We are a turning and milling shop with a small moulding press, and we sell by catalogue to schools, college labs and flying clubs.
They ask for a 5-inch FPV racing quadcopter: four rotors, flown through its own camera, that students can crash and repair.

1. Volume: 2,000 a year.
2. Thrust: 15 N from each rotor in bursts, at up to 31,000 rpm on 22.2 V.
3. Power: the customer's six-cell pack, up to 230 g and 38 mm wide, with an XT60 plug. It must come off by hand. The customer also supplies radio and receiver.
4. Size: it must fit a case bay 310 x 310 x 100 mm with propellers and antenna on and the battery off.
5. Mass: no more than 420 g without battery.
6. Crashes: the frame takes 300 N on its top without a lasting bend, and it meets the ground before the camera or the electronics do.
7. Camera: the common type, 28 mm over its side bosses, with M2 side threads and an M12 lens. Its angle can be set from level to 40 degrees up.
8. Common spares must fit: propellers with a 5 mm bore on M5 shafts, motors on four M3 screws on a 16 mm circle, boards with M3 holes on a 30.5 mm square, and 5.8 GHz antennas with SMA connectors.
9. Repair: a club changes a propeller, a motor's rotor or a broken arm with hand tools. Changing an arm must need no soldering.
10. Use: outdoors in dry weather, over grass and dust.
11. Cost: factory cost of at most 180 euros, for a catalogue price near 320. The frame is what students break, so frame spares must be cheap.
12. Shop limits: no single tool above 15,000 euros. Two people assemble at a bench with hand tools.

---

## What full throttle does to the frame

Four rotors at 15 N give 60 N. I size for 0.37 kg plus a 0.23 kg pack, so the craft can pull 60 / 0.60 = 100 m/s². That sets the loads on everything it carries. The other case is 300 N on the top, possibly all on one side.

## Rotor spacing: the cage decides

The motors stand on a 215 mm diagonal, 152 mm apart along each side. Propellers 127 mm across leave 25 mm between neighbouring tips. The tight place is the front of the camera cage, where a tip passes about 3 mm away. On a 205 mm diagonal the blades would strike it. The swept square is 152 + 127 = 279 mm.

An upright antenna would break the 100 mm height limit. Leaning back at 28 degrees above level, its head tops out at about 86 mm.

## Arms that break in halves

| Layout | Result |
|---|---|
| One X plate | No joint, but one broken arm scraps all four |
| Four single arms | Smallest spare, but four separate root joints |
| Two equal boomerangs on a bottom plate | One spare fits front and rear; chosen |

Each arm is 15 x 4 mm, and its narrow part starts at the root, about 60 mm from the motor. The stress there is 15 x 60 / 40 mm³ = 23 MPa.

| Arm material | Tip deflection at 15 N, root held | Verdict |
|---|---|---|
| Carbon laminate, 50 GPa | 0.3 mm | Best in flight; dear as a part meant to be broken |
| Aluminium | 0.2 mm | About twice the mass of phenolic, and stays bent |
| Phenolic laminate, 7 GPa | 15 x 60³ / (3 x 7,000 x 80) = 1.9 mm | Chosen for the price of spares |

The cost aim decides this, and stiffness pays for it.

The bottom plate carries the bending across the split. With the frame held at its middle and no help from the cage, two rotors give 30 N x 76 mm = 2.28 N m. The waist is 26 x 3 mm, so the stress is 2,280 / 39 = 58 MPa against about 100 MPa for the laminate. At 2 mm thick it would be 132 MPa and fail.

## A motor we can turn ourselves

A direct-drive outrunner needs no gears, and its steel ring holds the magnets in against centrifugal force. Most of it is turned work, which is our trade.

| Per rotor | Needed | Available |
|---|---|---|
| Torque at 15 N | 333 W ideal / 0.6 = 555 W; / 3,246 rad/s = 0.17 N m | 0.12 lasting, 0.20 peak |
| Current | 0.17 / 0.0051 N m/A = 33 A | 45 A a channel in bursts |
| Speed | 31,000 rpm | 1,860 rpm/V x 22.2 V = 41,000 unloaded |

The 0.6 is an assumed propeller efficiency. Full thrust is therefore a burst rating.

Two 684 ball bearings sit either side of a shoulder in the base. Thrust passes from an M2 end screw and washer through the lower bearing into that shoulder. The screw is reached through an 8 mm hole in the arm, so the rotor lifts out for repair.

Each core has twenty sheets of 0.35 mm electrical steel. Sheets of 0.20 mm would heat less but take thirty-five a core, so cost decides again.

Clockwise rotors have left-hand threads. On every rotor a struck propeller then tightens its nut.

## Guarding the camera with two arches

A moulded canopy would need a large tool and would shut out cooling air. I use two equal rails, 5 mm thick and 7.7 mm deep, 20 mm apart. They arch over the boards, and the lens looks out between them.

With 300 N on one rail at mid-span and feet free to spread, the moment is 300 x 74.4 / 4 = 5.6 N m. Through a 3 mm slot the section is 46 mm³, which gives about 120 MPa. Phenolic would break; 6061-T6 yields at about 276 MPa.

The camera hangs between two side plates, clamped by M2 screws over nylon friction washers. It needs about 13 g x 100 m/s² x 6 mm = 8 N mm to hold its angle. A 100 N clamp at 0.2 friction gives 2 x 100 x 0.2 x 1.8 = 72 N mm.

## Boards, battery and wires

The speed controller lies lowest, beside the motor leads. The flight controller floats above it on silicone grommets. The video transmitter is on top, near the antenna. All three share four M3 x 30 screws.

Battery leads leave on the left to the XT60 plug, and a 470 uF capacitor sits at the board's edge. Three leads from each motor run along the arm in a sleeve, then under one turn of tape. The camera wires have a slack loop for the tilt. The antenna pigtail has a bow, so its plug lifts out with the cage on.

The pack is strapped below on two rubber pads. The strap passes between them through notches in the waist.

## Materials and processes

| Pieces | Material | Process and what it asks |
|---|---|---|
| Arm, bottom, side and antenna plates | Phenolic laminate | Routed: flat outlines, rounded inner corners |
| Rails | Aluminium 6061-T6 | Milled flat, then drilled and tapped from the edges |
| Motor base, bell | Aluminium 7075-T6 | Turned, then milled; anodised |
| Laminations | Electrical steel M270-35A | Progressive die; 160,000 a year carry it |
| Flux ring | Mild steel S235 | Turned from tube |
| Shafts | Stainless steel 420 | Turned, hardened, ground |
| Propellers | PC | Moulded, one small tool for each hand |
| Battery pads | Rubber EPDM | Die-cut |
| Boards | FR4 | Etched, placed, reflowed |

Camera, antenna, magnets, bearings, connectors and fasteners are bought.

## Building and mending it

1. Lay both arm plates on the bottom plate; fit press nuts, root screws and stack screws.
2. Build the motors aside and screw them on.
3. Stick on the pads and wind on the strap.
4. Fit and solder the speed controller, tape down the leads, then add the other two boards.
5. Build the cage aside with camera and antenna mount, and fix it with four screws from below.
6. Join the pigtail and camera plug; fit the antenna, and the propellers last.

To change an arm plate, the cage and the two upper boards come off first, because two of the stack screws pass through the plate. Its two motors then come off with their leads still soldered. The pad over the stack screws must be peeled off and renewed.

## Check against the brief

| Target | Verdict |
|---|---|
| 2,000 a year, tools up to 15,000 euros | The processes suit the volume; tools not costed, and the lamination die is the one to watch: its price must be known before release |
| Two people, hand tools | Not shown: the build time has to be worked out, and 8,000 rotors a year need a balancing machine |
| 15 N, 31,000 rpm | To be tested; the torque rests on an assumed efficiency |
| Battery | Met: XT60, strap, pads 38 mm wide |
| 310 x 310 x 100 mm | Met: 279 x 279 x 86 mm |
| 420 g | To be weighed; design figure 330 g, loads taken at 370 g |
| 300 N on top | To be tested; rail about 120 MPa, feet and laminate unproven |
| Frame hits first | Missed by the antenna, whose head stands 13 mm above the rails. On its belly the craft lands on the pack, which hangs lowest; a guard under it that still fits the case has to be worked out. A level lens stands about 3 mm ahead of the rails, yet flat ground meets them and the front arm tips first: a line across the two passes 28 mm from the tilt axis, and the lens reaches √(24² + 7²) = 25 mm. A stone or a gate can still strike it |
| Camera, level to 40 degrees | Met: 49 degrees up |
| Common spares | Met, except for flight controllers with plain M3 holes, as the grommets need 4 mm holes. For those boards eight silicone washers, 2 mm thick, must be packed; they aren't in the model yet. One under and one over the board at each screw stand as high as the grommets, 2 + 1.6 + 2 = 5.6 mm |
| Repair | Met, with a new pad, tape and two press nuts after an arm change |
| Outdoor, dry | To be tested; the motors are open for cooling and only the bearings are shielded |
| 180 euros | Not costed, and a full costing is due before release; served by phenolic plates, 0.35 mm sheet, and one arm, rail and side plate for both positions |

Weak spots in the design as it stands:

- **Arm stiffness.** With about 45 g at its tip an arm rings near 65 Hz, or lower as its root gives, which may disturb the flight controller. This must be cleared before release. If it can't be, the same outlines go to carbon.
- **Heat.** The speed controller and motors depend on moving air. Full power on the bench would overheat the board. Its processors throttle the motors when they run hot themselves, but nothing senses the windings; a test in still air must show that this saves the windings as well as the board.
- **Supply.** Full thrust draws at least 4 x 555 / 22.2 = 100 A. The plug bears 60 A lasting and 160 A in bursts, so the flight controller must cut the draw to 60 A after 3 s. It gets the current signal, but the model doesn't have this limit yet. Even at 4 x 33 = 132 A the leads, with 2.1 mm² of copper, warm by only about 60 degrees in that time. Protection against a short is missed: a fuse that carries the bursts but blows on a short must go in the positive lead, and its rating and place have to be worked out.

The model that follows has no fuse. The fuse, the current limit, the pack's guard, the spare washers, the arms' ringing, the still-air test, the costing, the build time and your answer on the antenna hold up its release. May the antenna, a screw-on spare, still strike first, as it would lose signal behind the rails?

design.py (build123d, millimetres) builds the pieces and their assembly, and ends with product, the parts list, where each made piece names the folder of its shop programs. Part 1 of 2:

FILE: design.py
"""A 5-inch FPV racing quadcopter. x runs toward the tail, the left side is -y."""
from math import cos, radians, sin, sqrt, tan

from build123d import *


WHEELBASE = 215
ARM_L, ARM_W, ARM_T, ARM_ANGLE = WHEELBASE / 2, 15, 4, 45
PLATE_T = 2
BOTTOM_T, COUNTERSINK = 3, 6.72  # the bottom plate carries the arms across their split, and hides its ISO 10642 heads from the battery
PAD_L, PAD_W, PAD_T, PAD_R, PAD_X = 17, 38, 2, 2, 17.5  # a pad as wide as the battery either side of the strap
STRAP_W, STRAP_T, STRAP_NOTCH, STRAP_Y = 15, 1.2, 8, 13  # the strap and its notches in the waist
Z_BOTTOM = PAD_T
Z_ARM = Z_BOTTOM + BOTTOM_T
Z_DECK = Z_ARM + ARM_T
SPLIT = 0.4  # gap between the two arm plates
FLARE = [(78, ARM_W / 2), (92, 12.3), (ARM_L, 13.3)]  # along the arm, half width
TIP_R, TIP_NOTCH_R = 15.5, 13
TIP_LOBES = [(-84, -43), (-17, 17), (43, 84)]  # degrees about the motor
LOBE_FLANK = 5
NOSE_X, NOSE_Y, WAIST_X, WAIST_Y = 42.5, 17.5, 38.5, 25
NOTCH_X, NOTCH_Y = 32, 7
WINDOW_X, WINDOW = 16, (12, 14, 3)  # under the boards
BOTTOM_X, BOTTOM_REACH = 27, 42  # bottom plate
ROOT_SCREW, FOOT_X = 24, 37.2
CLEAR_M2, CLEAR_M3, PRESS_NUT_HOLE, SHAFT_HOLE = 2.2, 3.2, 4.2, 8
STACK = 30.5  # standard board pattern, M3 on a 30.5 square

# Cage
RAIL_T, RAIL_GAP, RAIL_DEPTH = 5, 20, 7.7
RAIL_Y = (RAIL_GAP + RAIL_T) / 2
RAIL_START, RAIL_HEADING = (-40.3, Z_DECK), 117
RAIL_ARCS = [(78, 33.5), (22, 91.5), (85, 41.5), (30, 12.5), (0, 9), (40, 45)]  # radius and sweep; radius 0: a straight and its length
HEEL_X, HEEL_H = -32, 11  # metal round the front foot's thread
RAIL_SLOTS, RAIL_SLOT_W = [((-0.5, 61.6), (8.5, 56.8)), ((17.5, 50.2), (25.5, 42.2))], 3
RAIL_HOLES = [((-5.5, 64), 2), ((13, 53.9), 2), ((36.8, 21.5), 4)]
FOOT_THREAD, SEAT_THREAD, TAP_ROOM = 7, 5, 1
SIDE_T, RIM = 1.5, 1.6
SPACER_AT, SPACER_D, SPACER_THREAD = (-14.5, 66), 5, 7
SIDE_SCREW_AT = (-43, 30.5)
EAR_X = -10.5
SIDE_FOOT = Z_DECK + 0.3  # clear of the deck, so that the rails seat
SIDE_BACK = [(EAR_X, 61), (-21.5, 55), (-17.5, 42), (-19.5, 34), (-21, 26), (-29, 18), (-31, SIDE_FOOT)]
SIDE_WINDOWS = [[(-44.5, 58.5), (-35, 63), (-28.5, 45.5)], [(-34.5, 67.3), (-23.5, 67.3), (-23, 57.5)]]
SLITS, SLIT_W = [((-40.5, 34.5), (-32, 24.5)), ((-37.5, 36.5), (-31, 28.9))], 1.5
SIDE_Y = RAIL_GAP / 2 + RAIL_T
ANTENNA_PLATE_W, ANTENNA_PLATE_H, ANTENNA_BOSS = 32, 8, 11.5
SMA_D, SMA_PITCH, SMA_HOLE, SMA_FLATS = 6.35, 0.706, 6.5, 8  # SMA, 1/4-36 UNS

# Motor 2307, 1850 KV; heights from the underside of its base
MOTOR_PCD = 16  # standard motor pattern, four M3 on a 16 circle
BASE_D, BASE_T, LEG_W, BASE_HUB_D = 22, 4, 6, 12.2
BRIDGE_Z, LEAD_SLOT_R, LEAD_SLOT_W = 3, 7.9, 2  # a bridge between two legs holds the leads down, clear of the rotor
TUBE_D, TUBE_TOP, SHOULDER_D = 10.6, 14, 8
BEARING_BORE, BEARING_D, BEARING_W, BEARING_SPLIT = 4, 9, 4, (5.6, 6)  # 684 ball bearings
BEARING_Z = (2, TUBE_TOP - BEARING_W)
STATOR_D, STATOR_H, STATOR_Z, STATOR_BORE = 23, 7, 6.5, TUBE_D + 0.04
SHEET = 0.35
SHEETS = round(STATOR_H / SHEET)
TEETH, TOOTH_W, YOKE_R, SHOE_R, SLOT_MOUTH, SLOT_CORNER = 12, 1.8, 6.6, 10.7, 1.5, 0.3
KEY_D, KEY_R = 1, 5.4  # a notch in the bore lines the sheets up on the stacking and winding arbor
COAT_T, COAT_R = 0.15, (6.2, 11.3)  # epoxy on the slots and ends of the core
COIL_R, COIL_BUILD, END_TURN = (7, 10.2), (0.8, 1.5), 1.5
POLES, AIR_GAP, MAGNET_T, MAGNET_H, MAGNET_W = 14, 0.25, 1.5, STATOR_H, 4.6
MAGNET_R = STATOR_D / 2 + AIR_GAP
MAGNET_Z = STATOR_Z + (STATOR_H - MAGNET_H) / 2
RING_D, RING_BORE, RING_Z, RING_H = 28.2, 2 * (MAGNET_R + MAGNET_T), 5, 10
SEAM_Z = RING_Z + RING_H
COMB_H, COMB_GAP = 2, MAGNET_W + 0.1  # teeth on the bell's spigot space the magnets and guide the ring
SPIGOT_Z, SKIRT_R, BELL_UNDER, BELL_RIM, BELL_CROWN = MAGNET_Z + MAGNET_H - COMB_H, 12.4, 16, 18, 19
PUTTY_T, PUTTY_H, PUTTY_ARC = 0.6, 1.1, 30  # a usual dab; the balancing machine gives its place and size
SEAT_D, SEAT_Z, BELL_BORE = 12, 20, 5.5
SPOKES, SPOKE_W, VENT_W, VENT_R, VENT_CORNER = 5, 1.5, 3.8, (6.6, SKIRT_R - 0.1), 0.9
PRESS, EDGE = 0.03, 0.3  # interference of a press fit, lead-in
BEARING_SEAT, JOURNAL_D, SPIGOT_D = BEARING_D - 0.008, BEARING_BORE - 0.01, RING_BORE + 0.04
PROP_SHAFT, SHAFT_PITCH, SHAFT_OUT, SHAFT_THREAD = 5, 0.8, 13.5, 8  # standard M5 propeller shaft
PROP_SEAT = PROP_SHAFT - 0.02
SHAFT_TOP = SEAT_Z + SHAFT_OUT
SHAFT_HOLLOW = (2.4, 16)
FLANGE_D, FLANGE_Z = 7.5, 14.8  # the nut clamps propeller and bell against this flange
END_PLAY, END_SCREW, END_PITCH, END_THREAD, END_DRILL = 0.15, 2, 0.4, 4.5, (1.6, 6)  # a screw and washer in the shaft's lower end hold the rotor in
SHAFT_END, WASHER_M2_T = BEARING_Z[0] - END_PLAY, 0.3

# Propeller 5 x 4, three blades
HUB_D, HUB_H, HUB_BORE, HUB_DRAFT, BLADES = 13.2, 7, PROP_SHAFT, 1.2, 3
HUB_LAND, BORE_DRAFT = 3, 0.6  # the lower end of the bore has no draft: it centres the propeller on the ground seat
HUB_CORES = (6, 4.5, 1.5, 5.4)  # lightening holes underneath: count, radius, diameter, depth
ROOT = [  # radius; leading and trailing edge across; their heights; thickness in the middle and at the edges
    (2, 5.6, -4.8, 5.1, 1.7, 4.4, 2.8), (6.2, 5.5, -4.8, 5.1, 1.7, 4.4, 3), (7, 5.2, -4.6, 5.2, 1.6, 3.6, 2.3),
    (8.5, 5.4, -4.7, 5.4, 1.4, 3.1, 1.7), (11, 6.2, -5.4, 5.8, 1, 2.6, 1.2)]
BLADE = [
    (15, 7.8, -6.8, 6.3, 0.6, 2.1, 0.9), (22, 9.2, -6.4, 6.6, 0.5, 1.7, 0.7), (30, 10, -5.1, 6.6, 0.9, 1.5, 0.7),
    (39, 10, -3.6, 6.5, 1.7, 1.4, 0.7), (47, 9.4, -2.3, 6.3, 2.4, 1.3, 0.7), (54, 8.1, -1.2, 6.1, 3, 1.3, 0.7),
    (59, 6.6, -0.5, 5.8, 3.4, 1.3, 0.7), (62, 4.7, -0.1, 5.3, 3.6, 1.2, 0.7), (63.5, 2.3, 0.2, 4.5, 3.7, 1.1, 0.7)]
CAMBER = 0.04
NUT_FLANGE, NUT_H = 10.5, 5.5
ROTORS = [("rear right", 45, 72, -1), ("front right", 135, -3, 1), ("front left", 225, 27, -1), ("rear left", 315, 3, 1)]  # arm, first blade, sense

# Board stack
BOARD, BOARD_T, BOARD_R = 36, 1.6, 2.75
NUT_M3_H, WASHER_T, LOW_SPACER, HIGH_SPACER = 2.4, 0.5, 4, 3
GROMMET_D, GROMMET_NECK, GROMMET_FLANGE = 5.5, 4, 2
Z_ESC = Z_DECK + NUT_M3_H + WASHER_T
Z_FC = Z_ESC + BOARD_T + LOW_SPACER + GROMMET_FLANGE
Z_VTX = Z_FC + BOARD_T + GROMMET_FLANGE + HIGH_SPACER
TAB_W, TAB_L, BATTERY_PAD_X, BATTERY_PAD_Y, BATTERY_HOLE = 16, 2.5, 4.6, -17.9, 2.8
PHASE_PITCH, PHASE_X, PHASE_HOLE = 3.9, 16.3, 1.2
CAP_D, CAP_L, CAP_Z, CAP_PITCH, CAP_HOLE_Y, CAP_LEAD = 10, 12.5, Z_ESC + 0.6, 5, -19.2, 0.6
HARNESS_PINS, HARNESS_Y = 8, 17.4  # a soft lead from the speed controller to the flight controller
USB_X, RECEIVER_X = 3, -7.3
WIRE_PAD_X, WIRE_HOLE, VTX_PADS, CAMERA_PADS = -16.7, 0.7, (-9.1, -7.3, -5.5, -3.7), (-0.9, 0.9, 2.7)
VTX_WAIST, VTX_FRONT, VTX_EAR = 13, -15.3, 11.5
SHIELD, SHIELD_X = (18, 21, 3.2), 0.3
VTX_SOCKET_AT, MMCX_AT = (-14.8, -5.5), (14.3, 6)
SH_DEPTH, SH_H, SH_PLUG_OUT = 4.25, 2.9, 0.8  # JST SH, 1 mm pitch

# Camera, antenna, leads
CAMERA_AT, CAMERA_DROOP, CAMERA_RANGE = (-28, 0, 39), 15, (-43, 64)  # it swings until the case meets the rails
CAMERA, CAMERA_HALF, CAMERA_BACK, CAMERA_WALL = 26, 4, 1.5, 1.2
CAMERA_SIDE, CAMERA_THREAD = 14, 4.7  # standard camera, 28 over its M2 side bosses
LENS_THREAD, LENS_D, LENS_TIP, CAP_LENS_D = 12, 14, -24, 17  # M12 lens
CAMERA_PLUG_AT, CAMERA_PLUG = (4.5, -9), (3.5, 9, 3)
BACK_SCREWS, BACK_SCREW_HEAD = [(9.8, 9.8), (-9.8, -9.8)], (2.6, 0.8)
STEM_D, COAX_D, STEM_END, DISCS = 4.5, 3.6, 64, [(68, 11), (79.5, 21), (84, 21)]  # place along the antenna, diameter
HEAD_D, HEAD_FROM, HEAD_TO = 24, 78, 86
COUPLING = (6, 14.5)
XT60, XT60_SHEATH, XT60_PITCH, XT60_AT, XT60_TURN = (15.6, 14.5, 8), 5.5, 7.2, (10.5, -57.5), -24  # standard XT60 plug
LEAD_D, POWER_D, SIGNAL_D = 1.8, 3.5, 0.7
TAPE_FROM, TAPE_W, TAPE_T = 48, 10, 0.2
RELIEF_H = 2.5
PLUG_SLEEVE_D, PLUG_SLEEVE_L = 4.4, 12
SLEEVE_FROM, SLEEVE_L, SLEEVE_Z, SLEEVE_RISE = ARM_L - 9, 30, Z_DECK + 1.55, 5

LOW = (Align.CENTER, Align.CENTER, Align.MIN)
HIGH = (Align.CENTER, Align.CENTER, Align.MAX)
CORNERS = [(1, 1), (-1, 1), (-1, -1), (1, -1)]
STACK_HOLES = [(i * STACK / 2, j * STACK / 2) for i, j in CORNERS]
CAP_HOLES = [(k * CAP_PITCH / 2, CAP_HOLE_Y) for k in (-1, 1)]
BATTERY_HOLES = [(k * BATTERY_PAD_X, BATTERY_PAD_Y) for k in (-1, 1)]
PHASE_HOLES = [(i * PHASE_X, (k - 2.5) * PHASE_PITCH) for i in (1, -1) for k in range(6)]
MMCX_HOLES = [MMCX_AT] + [(MMCX_AT[0] + i * 1.27, MMCX_AT[1] + j * 1.27) for i, j in CORNERS]


def polar(r, angle):
    return r * cos(radians(angle)), r * sin(radians(angle))


def on_arm(along, across, angle=ARM_ANGLE):
    """A point given along and across the arm that points at that angle."""
    c, s = polar(1, angle)
    return along * c - across * s, along * s + across * c


def rounded(corners):
    """The face inside corners (x, y, radius)."""
    points, bends = [Vector(c[:2]) for c in corners], []
    for k, (corner, (*_, r)) in enumerate(zip(points, corners)):
        back, on = (points[k - 1] - corner).normalized(), (points[(k + 1) % len(points)] - corner).normalized()
        half = radians(back.get_angle(on) / 2)
        bends.append([corner + back * (r / tan(half)), corner + (back + on).normalized() * (r / sin(half) - r), corner + on * (r / tan(half))] if r else [corner])
    with BuildSketch(mode=Mode.PRIVATE) as s:
        with BuildLine():
            add([Edge.make_three_point_arc(*bend) for bend in bends if len(bend) > 1] + [Edge.make_line(a[-1], b[0]) for a, b in zip(bends, bends[1:] + bends[:1])])
        make_face()
    return s.sketch if s.face().normal_at().Z > 0 else Sketch([-s.face()])


def turned(profile):
    """A solid of revolution about z from points (radius, z)."""
    with BuildPart(mode=Mode.PRIVATE) as p:
        with BuildSketch(Plane.XZ):
            Polygon(*profile, align=None)
        revolve(axis=Axis.Z)
    return p.part


def rail_stations(inset):
    """Where each arc of the rail starts and the last one ends, inset from its outer edge: (x, z, heading)."""
    (x, z), heading, out = RAIL_START, RAIL_HEADING, []
    for radius, sweep in RAIL_ARCS + [(0, 0)]:
        dx, dz = polar(inset, heading - 90)
        out.append((x + dx, z + dz, heading))
        dx, dz = polar(2 * radius * sin(radians(sweep / 2)), heading - sweep / 2) if radius else polar(sweep, heading)
        x, z, heading = x + dx, z + dz, heading - sweep * bool(radius)
    return out


def dome(inset):
    """All that lies under the rail's outer edge, less inset, and above the deck."""
    stations = rail_stations(inset)
    with BuildSketch(mode=Mode.PRIVATE) as s:
        with BuildLine():
            for (x0, z0, heading), (x1, z1, _), (radius, _) in zip(stations, stations[1:], RAIL_ARCS):
                TangentArc((x0, z0), (x1, z1), tangent=polar(1, heading)) if radius else Line((x0, z0), (x1, z1))
            (x0, z0, heading), (x1, z1, _) = stations[0], stations[-1]
            Polyline((x1, z1), (x1, 0), (x0 - z0 / tan(radians(heading)), 0), (x0, z0))
        make_face()
        with Locations((0, Z_DECK)):
            Rectangle(WHEELBASE, WHEELBASE, align=(Align.CENTER, Align.MIN), mode=Mode.INTERSECT)
    return s.sketch if s.face().normal_at().Z > 0 else Sketch([-s.face()])


(_x0, _z0, _heading), (_x1, _z1, _) = rail_stations(0)[4:6]
ANTENNA_SEAT, ANTENNA_RISE = ((_x0 + _x1) / 2, (_z0 + _z1) / 2), _heading + 90


# ---------------------------------------------------------------- airframe
MOTOR_XY = [on_arm(ARM_L, 0, angle) for angle in (ARM_ANGLE, -ARM_ANGLE)]
MOTOR_SCREWS = [polar(MOTOR_PCD / 2, 90 * k) for k in range(4)]
SIDE_V = ARM_W / 2 / cos(radians(ARM_ANGLE))
STRAP_CORNERS = [(STRAP_NOTCH, STRAP_NOTCH + SIDE_V, 2), (STRAP_NOTCH, STRAP_Y, 1.2)]


def make_arm_plate():
    """Two arms in one boomerang; the front one is the rear one turned round."""
    tip = []
    for start, end in TIP_LOBES:
        for r, angle, corner in ((TIP_NOTCH_R, start - LOBE_FLANK, 1.2), (TIP_R, start, 1), (TIP_R, end, 1), (TIP_NOTCH_R, end + LOBE_FLANK, 1.2)):
            tip.append((*polar(r, angle), corner))
            if (r, angle) == (TIP_R, start):
                tip.append((*polar(TIP_R / cos(radians((end - start) / 4)) ** 2, (start + end) / 2), 10))
    tip = [(*on_arm(ARM_L + u, v), r) for u, v, r in tip]
    flare = lambda side: [(*on_arm(u, side * v), 30) for u, v in FLARE[:-1]]
    half = [(NOTCH_X, NOTCH_Y, 2), (NOSE_X, NOTCH_Y, 2), (NOSE_X, NOSE_Y, 8), (WAIST_X, WAIST_Y, 5), (WAIST_X, WAIST_X - SIDE_V, 3),
            *flare(-1), *tip, *flare(1)[::-1], *STRAP_CORNERS, (SPLIT / 2, STRAP_Y, 1)]
    with BuildPart() as p:
        with BuildSketch():
            add(rounded(half + [(x, -y, r) for x, y, r in half[::-1]]))
            with Locations(*MOTOR_XY):
                Circle(SHAFT_HOLE / 2, mode=Mode.SUBTRACT)
                with Locations(*MOTOR_SCREWS):
                    Circle(CLEAR_M3 / 2, mode=Mode.SUBTRACT)
            with Locations(*[(x, side * y) for x, y in ((STACK / 2, STACK / 2), (FOOT_X, RAIL_Y)) for side in (1, -1)]):
                Circle(CLEAR_M3 / 2, mode=Mode.SUBTRACT)
            with Locations((ROOT_SCREW, ROOT_SCREW), (ROOT_SCREW, -ROOT_SCREW)):
                Circle(PRESS_NUT_HOLE / 2, mode=Mode.SUBTRACT)
            with Locations((WINDOW_X, 0)):
                RectangleRounded(*WINDOW, mode=Mode.SUBTRACT)
        extrude(amount=ARM_T)
    return p.part


def make_bottom_plate():
    """Lies with its countersinks up; they face the battery."""
    quarter = [(BOTTOM_X, BOTTOM_X - SIDE_V, 3), (*on_arm(BOTTOM_REACH, -ARM_W / 2), 5), (*on_arm(BOTTOM_REACH, ARM_W / 2), 5), *STRAP_CORNERS]
    half = quarter + [(-x, y, r) for x, y, r in quarter[::-1]]
    with BuildPart() as p:
        with BuildSketch():
            add(rounded(half + [(-x, -y, r) for x, y, r in half]))
        extrude(amount=BOTTOM_T)
        for pitch in (STACK, 2 * ROOT_SCREW):
            with Locations((0, 0, BOTTOM_T)), GridLocations(pitch, pitch, 2, 2):
                CounterSinkHole(CLEAR_M3 / 2, COUNTERSINK / 2, counter_sink_angle=90)
    return p.part


def make_battery_pad():
    with BuildPart() as p:
        with BuildSketch():
            RectangleRounded(PAD_L, PAD_W, PAD_R)
        extrude(amount=PAD_T)
    return p.part


def rail_threads():
    """Mouth, way and depth of the M3 threads in the rail's feet and under the antenna plate."""
    return [((-FOOT_X, Z_DECK, RAIL_T / 2), (0, 1, 0), FOOT_THREAD), ((FOOT_X, Z_DECK, RAIL_T / 2), (0, 1, 0), FOOT_THREAD),
            ((*ANTENNA_SEAT, RAIL_T / 2), (*polar(-1, ANTENNA_RISE), 0), SEAT_THREAD)]


def make_rail():
    """Lies flat: x as in the aircraft, y its height. The same rail serves both sides."""
    with BuildPart() as p:
        with BuildSketch() as s:
            add(dome(0))
            add(dome(RAIL_DEPTH), mode=Mode.SUBTRACT)
            add(rounded([(-FOOT_X, Z_DECK, 0), (HEEL_X, Z_DECK, 0), (HEEL_X, Z_DECK + HEEL_H, 4), (*SIDE_SCREW_AT, 0)]))
            fillet(s.vertices().sort_by_distance((*SIDE_SCREW_AT, 0))[0], 6)
            for ends in RAIL_SLOTS:
                SlotArc(Edge.make_line(*ends), RAIL_SLOT_W, mode=Mode.SUBTRACT)
            for at, d in RAIL_HOLES + [(SPACER_AT, CLEAR_M3), (SIDE_SCREW_AT, 2)]:
                with Locations(at):
                    Circle(d / 2, mode=Mode.SUBTRACT)
        extrude(amount=RAIL_T)
        for at, way, depth in rail_threads():
            with Locations(Plane(at, z_dir=way)):
                Cylinder(1.5, depth, align=LOW, mode=Mode.SUBTRACT)
                Cylinder(1.25, depth + TAP_ROOM, align=LOW, mode=Mode.SUBTRACT)
    return p.part


def make_side_plate():
    """Lies flat like the rails; the same plate serves both sides."""
    back = [(*SIDE_BACK[0], 2.5), *[(*c, 4) for c in SIDE_BACK[1:-1]], (*SIDE_BACK[-1], 0)]
    with BuildPart() as p:
        with BuildSketch() as s:
            add(dome(RIM))
            add(rounded([(EAR_X, ARM_L, 0), *back, (-ARM_L, SIDE_FOOT, 0), (-ARM_L, ARM_L, 0)]), mode=Mode.INTERSECT)
            fillet(s.vertices().group_by(Axis.X)[-1].sort_by(Axis.Y)[-1], 2.5)
            for window in SIDE_WINDOWS:
                add(rounded([(*c, 1.2) for c in window]), mode=Mode.SUBTRACT)
            for ends in SLITS:
                SlotArc(Edge.make_line(*ends), SLIT_W, mode=Mode.SUBTRACT)
            for at, d in ((SPACER_AT, CLEAR_M3), (SIDE_SCREW_AT, CLEAR_M2), (CAMERA_AT[::2], CLEAR_M2)):
                with Locations(at):
                    Circle(d / 2, mode=Mode.SUBTRACT)
        extrude(amount=SIDE_T)
    return p.part


def make_antenna_plate():
    with BuildPart() as p:
        with BuildSketch() as s:
            RectangleRounded(ANTENNA_PLATE_H, ANTENNA_PLATE_W, 2)
            Circle(ANTENNA_BOSS / 2)
            fillet(s.vertices().filter_by_position(Axis.Y, -ANTENNA_BOSS / 2, ANTENNA_BOSS / 2).filter_by(lambda v: abs(v.Y) > 1), 3)
            Circle(SMA_HOLE / 2, mode=Mode.SUBTRACT)
            with Locations((0, RAIL_Y), (0, -RAIL_Y)):
                Circle(CLEAR_M3 / 2, mode=Mode.SUBTRACT)
        extrude(amount=PLATE_T)
    return p.part


# ---------------------------------------------------------------- motor
def base_cross():
    with BuildSketch(mode=Mode.PRIVATE) as s:
        for angle in (0, 90):
            Rectangle(2 * BASE_D, LEG_W, rotation=angle)
        Circle(BASE_HUB_D / 2 + EDGE)
        fillet(s.vertices().filter_by(lambda v: Vector(v).length < BASE_D / 2 and min(abs(v.X), abs(v.Y)) > 1), 1.6)
    return s.sketch


def lead_slot():
    """The winding's three ends come down through it, between the legs on +x and +y, and clock the stator."""
    return [on_arm(LEAD_SLOT_R, side * LEAD_D) for side in (-1, 1)]


def make_motor_base():
    r, low, high = BEARING_SEAT / 2, BEARING_Z[0] + BEARING_W, BEARING_Z[1]
    with BuildPart(mode=Mode.PRIVATE) as legs:
        extrude(base_cross(), TUBE_TOP)
        with BuildSketch(Plane.XY.offset(BRIDGE_Z)):
            Rectangle(BASE_D, BASE_D, align=Align.MIN)
            SlotArc(Edge.make_line(*lead_slot()), LEAD_SLOT_W, mode=Mode.SUBTRACT)
        extrude(amount=BASE_T - BRIDGE_Z)
    with BuildPart() as p:
        add(turned([(r + EDGE, 0), (BASE_D / 2, 0), (BASE_D / 2, BASE_T - EDGE), (BASE_D / 2 - EDGE, BASE_T), (BASE_HUB_D / 2, BASE_T), (BASE_HUB_D / 2, STATOR_Z),
                    (TUBE_D / 2, STATOR_Z), (TUBE_D / 2, TUBE_TOP - EDGE), (TUBE_D / 2 - EDGE, TUBE_TOP), (r + EDGE, TUBE_TOP), (r, TUBE_TOP - EDGE),
                    (r, high), (SHOULDER_D / 2, high), (SHOULDER_D / 2, low), (r, low), (r, EDGE)]))
        add(legs.part, mode=Mode.INTERSECT)
        with Locations(*MOTOR_SCREWS):
            Cylinder(1.5, BASE_T, align=LOW, mode=Mode.SUBTRACT)
    return p.part


def stator_slot(coat=0):
    """The room between two teeth, about the x axis."""
    with BuildSketch(mode=Mode.PRIVATE) as s:
        Circle(SHOE_R - coat)
        Circle(YOKE_R + coat, mode=Mode.SUBTRACT)
        apex = (TOOTH_W / 2 + coat) / sin(radians(180 / TEETH))
        x, y = polar(STATOR_D, 180 / TEETH)
        Polygon((apex, 0), (apex + x, -y), (apex + x, y), align=None, mode=Mode.INTERSECT)
        fillet(s.vertices(), SLOT_CORNER - coat)
        with Locations((STATOR_D / 2, 0)):
            Rectangle(2.4, SLOT_MOUTH - 2 * coat)
    return s.sketch


KEY_AT = polar(KEY_R, 180 / TEETH)


def make_lamination():
    slot = stator_slot()
    with BuildPart() as p:
        with BuildSketch():
            Circle(STATOR_D / 2)
            Circle(STATOR_BORE / 2, mode=Mode.SUBTRACT)
            with Locations(KEY_AT):
                Circle(KEY_D / 2, mode=Mode.SUBTRACT)
            with PolarLocations(0, TEETH):
                add(slot, mode=Mode.SUBTRACT)
        extrude(amount=SHEET)
    return p.part


def make_stator_coat():
    """Keeps the wire's enamel off the stamped edges; the bore and the pole faces stay bare."""
    with BuildPart() as p:
        for coat, mode in ((COAT_T, Mode.ADD), (0, Mode.SUBTRACT)):
            slot = stator_slot(coat)
            with BuildSketch(Plane.XY.offset(STATOR_Z - coat)):
                Circle(COAT_R[1])
                Circle(COAT_R[0], mode=Mode.SUBTRACT)
                with PolarLocations(0, TEETH):
                    add(slot, mode=Mode.SUBTRACT)
            extrude(amount=STATOR_H + 2 * coat, mode=mode)
    return p.part


def make_winding():
    """Twelve coils in the order AabBCcaABbcC, of nine and eight turns in each pair, joined in delta; the three ends lie toward -x.
    34 turns a phase on 23.4 uWb a tooth give 1860 KV."""
    middle = STATOR_Z + STATOR_H / 2
    with BuildPart(mode=Mode.PRIVATE) as coil:
        for r, build in zip(COIL_R, COIL_BUILD):
            with BuildSketch(Plane.YZ.offset(r)):
                with Locations((0, middle)):
                    RectangleRounded(TOOTH_W + 2 * build, STATOR_H + 2 * END_TURN, 1.3)
        loft()
        with Locations((0, 0, middle)):
            Box(STATOR_D, TOOTH_W + 2 * COAT_T, STATOR_H + 2 * COAT_T, mode=Mode.SUBTRACT)
    with BuildPart() as p:
        with PolarLocations(0, TEETH, 180 / TEETH):
            add(coil.part)
        low = STATOR_Z - END_TURN
        add(turned([(7.2, low + 0.2), (9, low + 0.2), (9, low + 0.8), (7.2, low + 0.8)]))
        with Locations(*[(-LEAD_SLOT_R, k * LEAD_D, 0.8) for k in (-1, 0, 1)]):
            Cylinder(0.55, low - 0.4, align=LOW)
    return p.part


def bell_vents():
    with BuildSketch(mode=Mode.PRIVATE) as slot:
        with Locations((VENT_R[0], 0)):
            Rectangle(VENT_R[1], VENT_W, align=(Align.MIN, Align.CENTER))
        Circle(VENT_R[1], mode=Mode.INTERSECT)
        fillet(slot.vertices().filter_by(lambda v: abs(v.Y) > 1), VENT_CORNER)
    apex = (VENT_W / 2 + SPOKE_W) / sin(radians(180 / SPOKES))
    x, y = polar(RING_D, 180 / SPOKES)
    with BuildSketch(mode=Mode.PRIVATE) as wedge:
        Polygon((-apex, 0), (-apex - x, y), (-apex - x, -y), align=None)
        Circle(VENT_R[1], mode=Mode.INTERSECT)
        fillet(wedge.vertices(), VENT_CORNER)
    return slot.sketch, wedge.sketch


def make_bell():
    r, spigot, bore, vents = RING_D / 2, SPIGOT_D / 2, BELL_BORE / 2, bell_vents()
    with BuildPart() as p:
        add(turned([(bore + EDGE, BELL_UNDER), (SKIRT_R, BELL_UNDER), (SKIRT_R, SPIGOT_Z), (spigot - EDGE, SPIGOT_Z), (spigot, SPIGOT_Z + EDGE), (spigot, SEAM_Z),
                    (r - EDGE, SEAM_Z), (r, SEAM_Z + EDGE), (r, BELL_RIM - 0.6), (r - 0.6, BELL_RIM), (SEAT_D / 2, BELL_CROWN), (SEAT_D / 2, SEAT_Z),
                    (bore, SEAT_Z), (bore, BELL_UNDER + EDGE)]))
        with BuildSketch(Plane.XY.offset(SPIGOT_Z)):
            with PolarLocations(0, SPOKES):
                add(vents)
        extrude(amount=SEAT_Z - SPIGOT_Z, mode=Mode.SUBTRACT)
        with BuildSketch(Plane.XY.offset(SPIGOT_Z)):
            with PolarLocations(SKIRT_R, POLES):
                Rectangle(2 * MAGNET_T, COMB_GAP)
        extrude(amount=COMB_H, mode=Mode.SUBTRACT)
    return p.part


def make_flux_ring():
    with BuildPart() as p:
        Cylinder(RING_D / 2, RING_H, align=LOW)
        chamfer(p.edges().filter_by(GeomType.CIRCLE), EDGE)
        Cylinder(RING_BORE / 2, RING_H, align=LOW, mode=Mode.SUBTRACT)
        chamfer(p.faces().sort_by(Axis.Z)[-1].inner_wires()[0].edges(), EDGE / 2)
    return p.part


def make_magnet():
    with BuildPart() as p:
        with BuildSketch():
            Circle(MAGNET_R + MAGNET_T - 0.02)  # 0.02 for the glue
            Circle(MAGNET_R, mode=Mode.SUBTRACT)
            Rectangle(RING_D, MAGNET_W, align=(Align.MIN, Align.CENTER), mode=Mode.INTERSECT)
        extrude(amount=MAGNET_H)
    return p.part


def make_putty():
    with BuildPart() as p:
        with BuildSketch(Plane.XZ):
            with Locations((RING_BORE / 2, 0)):
                Rectangle(PUTTY_T, PUTTY_H, align=Align.MAX)
        revolve(axis=Axis.Z, revolution_arc=PUTTY_ARC)
    return p.part


def make_shaft():
    """For the anticlockwise rotors, with a right-hand thread."""
    journal, collar, seat, top = JOURNAL_D / 2, BEARING_SPLIT[0] / 2, (BELL_BORE + PRESS) / 2, PROP_SEAT / 2
    with BuildPart() as p:
        add(turned([(0, SHAFT_END), (journal - EDGE, SHAFT_END), (journal, SHAFT_END + EDGE), (journal, TUBE_TOP), (collar, TUBE_TOP), (collar, FLANGE_Z),
                    (FLANGE_D / 2, FLANGE_Z), (FLANGE_D / 2, BELL_UNDER), (seat, BELL_UNDER), (seat, SEAT_Z - 2 * EDGE),
                    (top, SEAT_Z), (top, SHAFT_TOP - 0.5), (top - 0.5, SHAFT_TOP), (0, SHAFT_TOP)]))
        with Locations((0, 0, SHAFT_TOP)):
            Hole(SHAFT_HOLLOW[0] / 2, SHAFT_HOLLOW[1])
        with Locations((0, 0, SHAFT_END)):
            Cylinder(END_SCREW / 2, END_THREAD, align=LOW, mode=Mode.SUBTRACT)
            Cylinder(END_DRILL[0] / 2, END_DRILL[1], align=LOW, mode=Mode.SUBTRACT)
    return p.part


def make_left_hand_shaft():
    """For the clockwise rotors: on its left-hand thread a struck propeller tightens its nut."""
    return make_shaft()


def blade_line(row, share):
    """The point (across, height) of a section's mean line at a share of the chord from the leading edge."""
    _, lead, trail, high, low, *_ = row
    return lead + (trail - lead) * share, high + (low - high) * share + 4 * CAMBER * (lead - trail) * share * (1 - share)


def blade_reach(row, across):
    """How far out along the blade a point of a section lies; the sections of the root's blend are wrapped round the hub."""
    return sqrt(row[0] ** 2 - across ** 2) if row in ROOT[1:] else row[0]


def blade_section(row, sense):
    shares, fullness, (thick, edge) = [0, 0.12, 0.3, 0.55, 0.8, 1], (0, 0.78, 1, 0.95, 0.68, 0), row[5:]
    line = [(*blade_line(row, s), (edge + (thick - edge) * f) / 2) for s, f in zip(shares, fullness)]
    upper, lower = ([(blade_reach(row, y), sense * y, z + side * t) for y, z, t in line] for side in (1, -1))
    return Wire([Edge.make_spline(upper, parameters=shares), Edge.make_line(upper[-1], lower[-1]),
                 Edge.make_spline(lower[::-1], parameters=[1 - s for s in shares[::-1]]), Edge.make_line(lower[0], upper[0])])


def propeller(sense):
    """Sense 1 turns anticlockwise seen from above, -1 clockwise."""
    with BuildPart(mode=Mode.PRIVATE) as blade:
        add(Solid.make_loft([blade_section(row, sense) for row in ROOT + BLADE]))
        Cylinder(HUB_D / 2 - 0.2, 3 * HUB_H, mode=Mode.SUBTRACT, rotation=(0, 0, 180))
    count, radius, d, depth = HUB_CORES
    with BuildPart() as p:
        Cone(HUB_D / 2, HUB_D / 2 - HUB_H * tan(radians(HUB_DRAFT)), HUB_H, align=LOW, rotation=(0, 0, sense * 195 / BLADES))
        with PolarLocations(0, BLADES):
            add(blade.part)
        add(turned([(0, 0), (HUB_BORE / 2, 0), (HUB_BORE / 2, HUB_LAND), (HUB_BORE / 2 + (HUB_H - HUB_LAND) * tan(radians(BORE_DRAFT)), HUB_H), (0, HUB_H)]), mode=Mode.SUBTRACT)
        with PolarLocations(radius, count, 180 / count):
            Cone(d / 2, d / 2 - 0.1, depth, align=LOW, mode=Mode.SUBTRACT)
    return p.part


def make_propeller_ccw():
    return propeller(1)


def make_propeller_cw():
    return propeller(-1)


# ---------------------------------------------------------------- boards
def make_esc_board():
    with BuildPart() as p:
        with BuildSketch() as s:
            RectangleRounded(BOARD, BOARD, BOARD_R)
            with Locations((0, -BOARD / 2)):
                Rectangle(TAB_W, 2 * TAB_L)
            fillet(s.vertices().filter_by(lambda v: v.Y < 0 and abs(v.X) < TAB_W / 2 + 1), 1)
            for holes, d in ((STACK_HOLES, CLEAR_M3), (CAP_HOLES, CAP_LEAD + 0.2), (BATTERY_HOLES, BATTERY_HOLE), (PHASE_HOLES, PHASE_HOLE)):
                with Locations(*holes):
                    Circle(d / 2, mode=Mode.SUBTRACT)
        extrude(amount=BOARD_T)
    return p.part


def make_flight_controller():
    with BuildPart() as p:
        with BuildSketch():
            RectangleRounded(BOARD, BOARD, BOARD_R)
            for holes, d in ((STACK_HOLES, GROMMET_NECK), ([(WIRE_PAD_X, y) for y in VTX_PADS + CAMERA_PADS], WIRE_HOLE)):
                with Locations(*holes):
                    Circle(d / 2, mode=Mode.SUBTRACT)
        extrude(amount=BOARD_T)
    return p.part


def make_video_board():
    edge = BOARD / 2
    half = [(edge, edge, BOARD_R), (VTX_EAR, edge, 2), (VTX_EAR, VTX_WAIST, 1.5), (-VTX_EAR, VTX_WAIST, 1.5), (-VTX_EAR, edge, 2), (-edge, edge, BOARD_R),
            (-edge, VTX_EAR, 1.2), (VTX_FRONT, VTX_EAR, 1.2)]
    with BuildPart() as p:
        with BuildSketch():
            add(rounded(half + [(x, -y, r) for x, y, r in half[::-1]]))
            for holes, d in ((STACK_HOLES, CLEAR_M3), (MMCX_HOLES, 0.84)):
                with Locations(*holes):
                    Circle(d / 2, mode=Mode.SUBTRACT)
        extrude(amount=BOARD_T)
    return p.part


# ---------------------------------------------------------------- bought parts
def ring(bore, d, h):
    with BuildPart() as p:
        Cylinder(d / 2, h, align=LOW)
        Cylinder(bore / 2, h, align=LOW, mode=Mode.SUBTRACT)
    return p.part


def hexagon(flats, z0, z1):
    """A hexagon with its corners turned off at both ends."""
    r = flats / 2
    with BuildPart(mode=Mode.PRIVATE) as p:
        with BuildSketch(Plane.XY.offset(z0)):
            RegularPolygon(r, 6, major_radius=False)
        extrude(amount=z1 - z0)
        add(turned([(0, z0), (r - 0.1, z0), (1.2 * r, z0 + 0.1 * r), (1.2 * r, z1 - 0.1 * r), (r - 0.1, z1), (0, z1)]), mode=Mode.INTERSECT)
    return p.part


def screw(d, length, head):
    """ISO 7380 button head with a hexagon socket (M3) or ISO 7045 pan head with a cross recess (M2)."""
    across, high, key = head
    with BuildPart() as p:
        with BuildSketch(Plane.XZ):
            with BuildLine():
                Polyline((key * 0.65, high), (0, high), (0, -length), (d * 0.38, -length), (d / 2, d * 0.12 - length), (d / 2, 0), (across / 2, 0), (across / 2, 0.25))
                RadiusArc((across / 2, 0.25), (key * 0.65, high), -across * 0.55)
            make_face()
        revolve(axis=Axis.Z)
        with BuildSketch(Plane.XY.offset(high)):
            if d == 3:
                RegularPolygon(key / 2, 6, major_radius=False)
            else:
                Rectangle(key, 0.45)
                Rectangle(0.45, key)
        extrude(amount=-0.6 * high, mode=Mode.SUBTRACT)
    return p.part


def socket_screw(length, head, key, depth):
    """An M3 screw whose head has the outline (radius, z), from the shank to the top, and a hexagon socket."""
    top = head[-1][1]
    with BuildPart() as p:
        add(turned([(0, top), (0, -length), (1.2, -length), (1.5, 0.3 - length), *head]))
        with BuildSketch(Plane.XY.offset(top)):
            RegularPolygon(key / 2, 6, major_radius=False)
        extrude(amount=-depth, mode=Mode.SUBTRACT)
    return p.part


def countersunk_screw(length):
    """ISO 10642"""
    return socket_screw(length, [(1.5, 1.5 - COUNTERSINK / 2), (COUNTERSINK / 2, 0)], 2, 1.1)


def cap_screw(length):
    """ISO 4762"""
    return socket_screw(length, [(1.5, 0), (2.75, 0), (2.75, 2.7), (2.45, 3)], 2.5, 1.6)


def make_nut(flats, d, h, collar=0):
    with BuildPart() as p:
        add(hexagon(flats, 0, h))
        if collar:
            add(turned([(0, h), (flats * 0.47, h), (flats * 0.4, h + collar), (0, h + collar)]))
        Cylinder(d / 2, h + collar, align=LOW, mode=Mode.SUBTRACT)
    return p.part


def make_cage_spacer():
    with BuildPart() as p:
        Cylinder(SPACER_D / 2, RAIL_GAP, align=LOW)
        chamfer(p.edges().filter_by(GeomType.CIRCLE), EDGE)
        Cylinder(1.25, RAIL_GAP, align=LOW, mode=Mode.SUBTRACT)
        with Locations((0, 0, 0), (0, 0, RAIL_GAP - SPACER_THREAD)):
            Cylinder(1.5, SPACER_THREAD, align=LOW, mode=Mode.SUBTRACT)
    return p.part


def make_prop_nut():
    with BuildPart() as p:
        add(turned([(0, 0), (NUT_FLANGE / 2, 0), (NUT_FLANGE / 2, 0.6), (3.8, 1.3), (3.8, NUT_H - 0.7), (3.2, NUT_H), (0, NUT_H)]))
        add(hexagon(8, 0.5, NUT_H - 1.6))
        Cylinder(PROP_SHAFT / 2, NUT_H, align=LOW, mode=Mode.SUBTRACT)
    return p.part


def make_press_nut():
    with BuildPart() as p:
        r = PRESS_NUT_HOLE / 2
        add(turned([(1.5, -0.9), (r, -0.9), (r, 0), (3.15, 0), (3.15, 1.5), (1.5, 1.5)]))
    return p.part


def make_grommet():
    r, neck, top = GROMMET_D / 2, GROMMET_NECK / 2, BOARD_T + GROMMET_FLANGE
    with BuildPart() as p:
        add(turned([(1.5, -GROMMET_FLANGE), (r, -GROMMET_FLANGE), (r, 0), (neck, 0), (neck, BOARD_T), (r, BOARD_T), (r, top), (1.5, top)]))
    return p.part


def make_capacitor():
    """Lies along -y, 0.6 under the thickest micro USB plug (8.5), with its leads cranked into the speed controller."""
    front, r, over = -BOARD / 2 - TAB_L - 1.8, CAP_D / 2, Z_ESC + BOARD_T + 0.8
    can = turned([(0, 0), (r - 0.5, 0), (r, 0.5), (r, 1.6), (r - 0.4, 2.2), (r, 2.8), (r, CAP_L - 0.5), (r - 0.5, CAP_L), (r - 1.2, CAP_L), (r - 1.2, CAP_L - 0.2), (0, CAP_L - 0.2)])
    with BuildPart() as p:
        with Locations(Plane((0, front, CAP_Z), z_dir=(0, -1, 0))):
            add(can)
        for x in (CAP_PITCH / 2, -CAP_PITCH / 2):
            with BuildLine() as lead:
                FilletPolyline((x, front - 0.2, CAP_Z), (x, front + 0.6, CAP_Z), (x, front + 1.3, over), (x, CAP_HOLE_Y, over), (x, CAP_HOLE_Y, Z_ESC + 0.1), radius=0.6)
            with BuildSketch(Plane((x, front - 0.2, CAP_Z), z_dir=(0, 1, 0))):
                Circle(CAP_LEAD / 2)
            sweep(path=lead.wire())
    return p.part


def make_xt60_housing():
    """Leads enter at y = 0, the mouth looks toward -y."""
    w, length, h = XT60
    section = lambda less: rounded([(less - w / 2, less, 0.5), (w / 2 - 2.5 - less / 2, less, 0.5), (w / 2 - less, 2.5 + less / 2, 0.5),
                                    (w / 2 - less, h - 2.5 - less / 2, 0.5), (w / 2 - 2.5 - less / 2, h - less, 0.5), (less - w / 2, h - less, 0.5)])
    end = XT60_SHEATH + length
    with BuildPart() as p:
        for less, y0, y1, mode in ((0, 0, XT60_SHEATH - 0.3, Mode.ADD), (0.3, 0, end, Mode.ADD), (0, XT60_SHEATH, end, Mode.ADD), (0.9, end - 7.5, end, Mode.SUBTRACT)):
            with BuildSketch(Plane.XZ.offset(y0)):
                add(section(less))
            extrude(amount=y1 - y0, mode=mode)
        with BuildSketch(Plane.XZ):
            with Locations((XT60_PITCH / 2, h / 2), (-XT60_PITCH / 2, h / 2)):
                Circle(2.2)
        extrude(amount=end, mode=Mode.SUBTRACT)
    return p.part


def make_xt60_pin():
    end = XT60_SHEATH + XT60[1]
    with BuildPart() as p:
        add(turned([(1.8, 1), (2.2, 1), (2.2, end - 7.5), (1.75, end - 7.5), (1.75, end - 1.2), (1.2, end - 0.6), (0, end - 0.6), (0, 5), (1.8, 5)]))
    return p.part


def make_usb_socket():
    """Micro USB B; the mouth is at y = 0 and looks toward -y."""
    shell = lambda t: rounded([(t - 2.9, t, 0.3), (2.9 - t, t, 0.3), (3.75 - t, 1, 0.3), (3.75 - t, 2.5 - t, 0.3), (t - 3.75, 2.5 - t, 0.3), (t - 3.75, 1, 0.3)])
    with BuildPart() as p:
        for t, depth, mode in ((0, 5, Mode.ADD), (0.3, 3.6, Mode.SUBTRACT)):
            with BuildSketch(Plane.XZ):
                add(shell(t))
            extrude(amount=-depth, mode=mode)
        with Locations((0, 2.4, 1.6)):
            Box(5, 3, 0.6)
    return p.part


def make_sh_socket(pins):
    """JST SH, side entry; the mouth is at y = 0 and looks toward -y."""
    with BuildPart() as p:
        Box(pins + 2, SH_DEPTH, SH_H, align=(Align.CENTER, Align.MIN, Align.MIN))
        with Locations((0, 0, 0.5)):
            Box(pins + 0.9, 3, 2, align=(Align.CENTER, Align.MIN, Align.MIN), mode=Mode.SUBTRACT)
    return p.part


def make_sh_plug(pins):
    with BuildPart() as p:
        with Locations((0, 0, 0.5)):
            Box(pins + 0.9 + PRESS, 3, 2, align=(Align.CENTER, Align.MIN, Align.MIN))
        with Locations((0, 0, 0.2)):
            Box(pins + 2, SH_PLUG_OUT, 2.6, align=(Align.CENTER, Align.MAX, Align.MIN))
    return p.part


def make_rf_module():
    length, width, h = SHIELD
    with BuildPart() as p:
        Box(length + 1, width + 1, 0.8, align=LOW)
        Box(length, width, h, align=LOW)
        fillet(p.edges().group_by(Axis.Z)[-1], 0.4)
        with Locations((length / 2, 0, 0.8)), GridLocations(0, width / 2, 1, 2):
            Box(0.6, 1.2, 1, align=LOW, mode=Mode.SUBTRACT)
    return p.part


def make_mmcx_socket():
    with BuildPart() as p:
        Box(3.5, 3.5, 1, align=LOW)
        Cylinder(1.7, 3.2, align=LOW)
        with Locations((0, 0, 1)):
            Cylinder(1.2, 2.2, align=LOW, mode=Mode.SUBTRACT)
        with Locations(*[(x - MMCX_AT[0], y - MMCX_AT[1]) for x, y in MMCX_HOLES]):
            Cylinder(0.35, BOARD_T, align=HIGH)
    return p.part


def make_mmcx_plug():
    """Right-angle plug; the cable leaves toward -y."""
    with BuildPart() as p:
        Box(3.6, 3.6, 3, align=LOW)
        Cylinder(1.2, 2.2, align=HIGH)
        with Locations(Plane((0, 0, 1.5), z_dir=(0, -1, 0))):
            Cylinder(1.2, 4, align=LOW)
    return p.part


def make_sma_socket():
    """Bulkhead socket; z = 0 is the outer face of the antenna plate."""
    with BuildPart() as p:
        add(turned([(0, -8), (1.4, -8), (1.4, -5.5), (2.4, -5.5), (2.4, -PLATE_T), (SMA_D / 2, -PLATE_T), (SMA_D / 2, 10), (0, 10)]))
        add(hexagon(SMA_FLATS, -PLATE_T - 2, -PLATE_T))
    return p.part


def make_antenna_plug():
    start, end = COUPLING
    with BuildPart() as p:
        add(hexagon(SMA_FLATS, start + 1.5, end - 1))
        add(turned([(0, start), (3.8, start), (3.8, end - 0.6), (3.2, end), (0, end)]))
        Cylinder(SMA_D / 2, 10, align=LOW, mode=Mode.SUBTRACT)
    return p.part


def make_antenna_coax():
    top = DISCS[-1][0] + 1
    with BuildPart() as p:
        add(turned([(0, COUPLING[1]), (COAX_D / 2, COUPLING[1]), (COAX_D / 2, top), (1.2, top + 0.8), (0, top + 1.1)]))
    return p.part


def make_antenna_stem():
    r, start = STEM_D / 2, COUPLING[1]
    with BuildPart() as p:
        add(turned([(COAX_D / 2, start), (r + 0.4, start), (r + 0.4, 29), (r, 31), (r, STEM_END), (COAX_D / 2, STEM_END)]))
    return p.part


def make_antenna_rim(d, z0, z1, discs):
    """The soft ring that holds the edges of the etched discs."""
    with BuildPart() as p:
        with Locations((0, 0, z0)):
            Cylinder(d / 2, z1 - z0, align=LOW)
        fillet(p.edges().filter_by(GeomType.CIRCLE), 0.6)
        Cylinder(discs[0][1] / 2 - 0.7, z1, align=LOW, mode=Mode.SUBTRACT)
        for z, disc in discs:
            with Locations((0, 0, z)):
                Cylinder(disc / 2, 1, align=LOW, mode=Mode.SUBTRACT)
    return p.part


def make_camera_case():
    """About the tilt axis, looking toward -x."""
    with BuildPart() as p:
        with BuildSketch(Plane.YZ.offset(-CAMERA_HALF)):
            RectangleRounded(CAMERA, CAMERA, 3)
        extrude(amount=2 * CAMERA_HALF)
        for x, size, corner in ((-CAMERA_HALF, CAMERA, 3), (-9, 18, 8)):
            with BuildSketch(Plane.YZ.offset(x)):
                RectangleRounded(size, size, corner)
        loft()
        with Locations(Plane.ZY):
            Cylinder(7.5, 13, align=LOW)
        with BuildSketch(Plane.YZ.offset(CAMERA_HALF)):
            RectangleRounded(CAMERA - 2 * CAMERA_WALL, CAMERA - 2 * CAMERA_WALL, 2)
        extrude(amount=1 - 2 * CAMERA_HALF, mode=Mode.SUBTRACT)
        with Locations(Plane.ZY):
            Cylinder(LENS_THREAD / 2, 13, align=LOW, mode=Mode.SUBTRACT)
        for side in (1, -1):
            with Locations(Plane((0, side * CAMERA_SIDE, 0), z_dir=(0, -side, 0))):
                Cylinder(2.4, 5.5, align=LOW)
                Cylinder(1, CAMERA_THREAD, align=LOW, mode=Mode.SUBTRACT)
    return p.part


def make_camera_back():
    with BuildPart() as p:
        with BuildSketch(Plane.YZ.offset(CAMERA_HALF)):
            RectangleRounded(CAMERA, CAMERA, 3)
        extrude(amount=CAMERA_BACK)
        chamfer(p.faces().sort_by(Axis.X)[-1].edges(), 0.5)
        with Locations((CAMERA_HALF, *CAMERA_PLUG_AT)):
            Box(*CAMERA_PLUG, mode=Mode.SUBTRACT)
        with Locations(*[Plane((CAMERA_HALF + CAMERA_BACK, *at), z_dir=(1, 0, 0)) for at in BACK_SCREWS]):
            CounterBoreHole(0.7, BACK_SCREW_HEAD[0] / 2 + 0.2, BACK_SCREW_HEAD[1] + 0.1)
    return p.part


def make_back_screw():
    d, high = BACK_SCREW_HEAD
    with BuildPart() as p:
        Cylinder(d / 2, high, align=LOW)
        fillet(p.edges().group_by(Axis.Z)[-1], 0.3)
        Cylinder(0.7, CAMERA_BACK - high - 0.1, align=HIGH)
        with BuildSketch(Plane.XY.offset(high)):
            Rectangle(1.5, 0.35)
            Rectangle(0.35, 1.5)
        extrude(amount=-0.5, mode=Mode.SUBTRACT)
    return p.part


def make_camera_board():
    """The sensor's board"""
    with BuildPart() as p:
        with BuildSketch(Plane.YZ.offset(CAMERA_HALF)):
            RectangleRounded(CAMERA - 2 * CAMERA_WALL, CAMERA - 2 * CAMERA_WALL, 2)
        extrude(amount=-1.2)
        with Locations((CAMERA_HALF - 2.2, 0, 0)):
            Box(2, 11, 11)
    return p.part

def make_camera_lens():
    r, tip = LENS_D / 2, -LENS_TIP
    with BuildPart() as p:
        with Locations(Plane.ZY):
            add(turned([(0, 5), (LENS_THREAD / 2, 5), (LENS_THREAD / 2, 13), (8, 13), (8, 15), (LENS_THREAD / 2, 15), (LENS_THREAD / 2, 17), (r, 17), (r, tip), (5, tip), (5, tip - 1), (0, tip - 0.3)]))
    return p.part


def make_lens_cap():
    r, tip, bore = CAP_LENS_D / 2, -LENS_TIP, 0.97 * LENS_D / 2
    with BuildPart() as p:
        with Locations(Plane.ZY):
            add(turned([(bore, tip - 5), (r, tip - 5), (r, tip + 0.6), (r - 0.6, tip + 1.2), (r - 1.5, tip + 1.2), (r - 1.7, tip + 0.8), (0, tip + 0.8), (0, tip), (bore, tip)]))
    return p.part


def make_camera_plug():
    with BuildPart() as p:
        with Locations((CAMERA_HALF, *CAMERA_PLUG_AT)):
            Box(CAMERA_PLUG[0], CAMERA_PLUG[1] + PRESS, CAMERA_PLUG[2], align=(Align.MIN, Align.CENTER, Align.CENTER))
    return p.part


def make_tape():
    """One turn round the arm and its three leads; x runs along the arm, z = 0 is the deck."""
    def loop(t):
        w, top, leads = ARM_W / 2 + t, LEAD_D + 0.1 + t, 1.5 * LEAD_D + 0.3 + t / 2
        return Polygon((-w, -ARM_T - t), (w, -ARM_T - t), (w, t), (leads, top), (-leads, top), (-w, t), align=None, mode=Mode.ADD if t else Mode.SUBTRACT)
    with BuildPart() as p:
        with BuildSketch(Plane.YZ):
            loop(TAPE_T)
            loop(0)
        extrude(amount=TAPE_W)
    return p.part


def make_sleeve():
    with BuildPart() as p:
        with BuildSketch(Plane.YZ):
            SlotOverall(3 * LEAD_D + 2, LEAD_D + 1.1)
            SlotOverall(3 * LEAD_D + 0.3, LEAD_D + 0.2, mode=Mode.SUBTRACT)
        extrude(amount=-SLEEVE_L)
    return p.part


def make_strap():
    with BuildPart() as p:
        with BuildSketch(Plane.YZ):
            with Locations((0, (Z_BOTTOM + Z_DECK) / 2)):
                RectangleRounded(2 * (STRAP_Y + STRAP_T), Z_DECK - Z_BOTTOM + 2 * STRAP_T, STRAP_T)
                Rectangle(2 * STRAP_Y, Z_DECK - Z_BOTTOM, mode=Mode.SUBTRACT)
        extrude(amount=STRAP_W / 2, both=True)
    return p.part


def make_camera_sleeve():
    """Takes the pull of the three camera wires off their pads"""
    span = CAMERA_PADS[-1] - CAMERA_PADS[0] + SIGNAL_D
    with BuildPart() as p:
        with BuildSketch():
            SlotOverall(span + 0.9, SIGNAL_D + 0.9, rotation=90)
            SlotOverall(span + 0.1, SIGNAL_D + 0.1, rotation=90, mode=Mode.SUBTRACT)
        extrude(amount=RELIEF_H)
    return p.part


# ---------------------------------------------------------------- places
ARMS = [Rot(0, 0, angle) for _, angle, _, _ in ROTORS]
MOTORS = [arm * Pos(ARM_L, 0, Z_DECK) for arm in ARMS]
SPINS = [Pos(motor.position) * Rot(0, 0, blade) for motor, (_, _, blade, _) in zip(MOTORS, ROTORS)]
BELLS = [spin * Rot(0, 0, 12) for spin in SPINS]
UPSIDE_DOWN = Rot(180, 0, 0)
UPRIGHT = Rot(90, 0, 0)
CAMERA_PLACE = Pos(CAMERA_AT) * Rot(0, -CAMERA_DROOP, 0)
ANTENNA = Pos(ANTENNA_SEAT[0], 0, ANTENNA_SEAT[1]) * Rot(0, 90 - ANTENNA_RISE, 0) * Pos(0, 0, PLATE_T)
PLUG_PLACE = Pos(*XT60_AT) * Rot(0, 0, XT60_TURN)
SLEEVE = Pos(SLEEVE_FROM, 0, SLEEVE_Z) * Rot(0, SLEEVE_RISE, 0)
VTX_SOCKET = Pos(*VTX_SOCKET_AT, Z_VTX + BOARD_T) * Rot(0, 0, -90)
HARNESS = [Pos(0, HARNESS_Y, z + BOARD_T) * Rot(0, 0, 180) for z in (Z_ESC, Z_FC)]
MMCX_PLUG = Pos(*MMCX_AT, Z_VTX + BOARD_T + 3.2) * Rot(0, 0, 10)


def sideways(at, y):
    """On both sides at (x, z), y out from the middle, with z pointing outward."""
    return [Pos(at[0], side * y, at[1]) * Rot(-90 * side, 0, 0) for side in (-1, 1)]


def stop(place, point, way, body="frame"):
    """A point of a cable and its heading there, given in a place's coordinates."""
    at = (place * Pos(point)).position
    return [body, list(at), list(((place * Pos(point) * Pos(way)).position - at).normalized())]


def motor_leads(k):
    """From the winding through sleeve and tape to three pads at the speed controller's edge."""
    (i, j), arm, here, leads = CORNERS[k], ARMS[k], Location(), []
    for n in (-1, 0, 1):
        v, pad, z = i * j * n * LEAD_D, (1.5 + n) * PHASE_PITCH, Z_ESC + BOARD_T + LEAD_D / 2
        leads.append({"d": LEAD_D, "finish": "black rubber", "through": [
            stop(arm * SLEEVE, (0.55, v, 0), (-1, 0, 0)), stop(arm * SLEEVE, (-SLEEVE_L, v, 0), (-1, 0, 0)),
            stop(arm, (TAPE_FROM + TAPE_W, v, Z_DECK + LEAD_D / 2 + 0.05), (-1, 0, 0)), stop(arm, (TAPE_FROM, v, Z_DECK + LEAD_D / 2 + 0.05), (-1, 0, 0)),
            stop(here, (i * (27.8 - 1.9 * n), j * (19.5 + n), Z_DECK + 4.4), (-i * 0.3, -j, 0.12)),
            stop(here, (i * (PHASE_X + 0.6), j * pad, z), (-i, -j * 0.35, 0))]})
    return leads


if __name__ == "__main__":
    M3, M2 = (5.7, 1.65, 2), (4, 1.6, 1.9)
    m3x8, m3x10, m3x12, m2x4, m2x6 = *(screw(3, length, M3) for length in (8, 10, 12)), screw(2, 4, M2), screw(2, 6, M2)
    root_screw, stack_screw, antenna_screw, back_screw = countersunk_screw(10), countersunk_screw(30), cap_screw(6), make_back_screw()
    arm_plate, rail, side_plate, press_nut = make_arm_plate(), make_rail(), make_side_plate(), make_press_nut()
    base, lamination, coat, winding, bell, flux_ring = make_motor_base(), make_lamination(), make_stator_coat(), make_winding(), make_bell(), make_flux_ring()
    magnet, putty, shaft, left_hand_shaft, prop_nut = make_magnet(), make_putty(), make_shaft(), make_left_hand_shaft(), make_prop_nut()
    outer_ring, inner_ring = ring(BEARING_SPLIT[1], BEARING_D, BEARING_W), ring(BEARING_BORE, BEARING_SPLIT[0], BEARING_W)
    m2_washer, stack_washer = ring(CLEAR_M2, 5, WASHER_M2_T), ring(CLEAR_M3, 7, WASHER_T)
    low_spacer, high_spacer, grommet = make_nut(5.5, 3, LOW_SPACER), make_nut(5.5, 3, HIGH_SPACER), make_grommet()
    stack_nut, lock_nut = make_nut(5.5, 3, NUT_M3_H), make_nut(5.5, 3, NUT_M3_H, 1.6)
    stack_socket, stack_plug, plug_sleeve = make_sh_socket(HARNESS_PINS), make_sh_plug(HARNESS_PINS), ring(POWER_D + 0.1, PLUG_SLEEVE_D, PLUG_SLEEVE_L + 1)
    clockwise, anticlockwise, tape, sleeve, xt60_pin = make_propeller_cw(), make_propeller_ccw(), make_tape(), make_sleeve(), make_xt60_pin()
    battery_pad = make_battery_pad()
    big_disc, friction_washer = ring(COAX_D, DISCS[1][1], 1), ring(CLEAR_M2, 5, SIDE_Y - CAMERA_SIDE)
    posts = lambda z: [Pos(x, y, z) for x, y in STACK_HOLES]
    poles = [PLUG_PLACE * Pos(k * XT60_PITCH / 2, 0, XT60[2] / 2) * UPRIGHT for k in (-1, 1)]
    assembly = Compound(children=[
        Pos(0, 0, Z_ARM) * UPSIDE_DOWN * make_bottom_plate(),  # Bottom plate-1
        *[Pos(x, 0, 0) * battery_pad for x in (-PAD_X, PAD_X)],  # Battery pad
        Location() * make_strap(),  # Battery strap-1
        *[Pos(0, 0, Z_ARM) * Rot(0, 0, turn) * arm_plate for turn in (0, 180)],  # Arm plate
        *[Pos(i * ROOT_SCREW, j * ROOT_SCREW, Z_DECK) * press_nut for i, j in CORNERS],  # Press nut
        *[Pos(i * ROOT_SCREW, j * ROOT_SCREW, Z_BOTTOM) * UPSIDE_DOWN * root_screw for i, j in CORNERS],  # Root screw
        *[Pos(0, y, 0) * UPRIGHT * rail for y in (-RAIL_GAP / 2, SIDE_Y)],  # Rail
        *[Pos(0, y, 0) * UPRIGHT * side_plate for y in (-SIDE_Y, SIDE_Y + SIDE_T)],  # Side plate
        sideways(SPACER_AT, -RAIL_GAP / 2)[0] * make_cage_spacer(),  # Cage spacer-1
        *[at * m3x12 for at in sideways(SPACER_AT, SIDE_Y + SIDE_T)],  # Spacer screw
        *[at * m2x6 for at in sideways(SIDE_SCREW_AT, SIDE_Y + SIDE_T)],  # Side screw
        *[Pos(i * FOOT_X, j * RAIL_Y, Z_ARM) * UPSIDE_DOWN * m3x10 for i, j in CORNERS],  # Foot screw
        ANTENNA * Pos(0, 0, -PLATE_T) * make_antenna_plate(),  # Antenna plate-1
        *[ANTENNA * Pos(0, y, 0) * antenna_screw for y in (-RAIL_Y, RAIL_Y)],  # Antenna screw
        *[at * Rot(0, 0, 180 - ARM_ANGLE) * base for at in MOTORS],  # Motor base
        *[Pos(at.position) * Pos(x, y, -ARM_T) * UPSIDE_DOWN * m3x8 for at in MOTORS for x, y in MOTOR_SCREWS],  # Motor screw
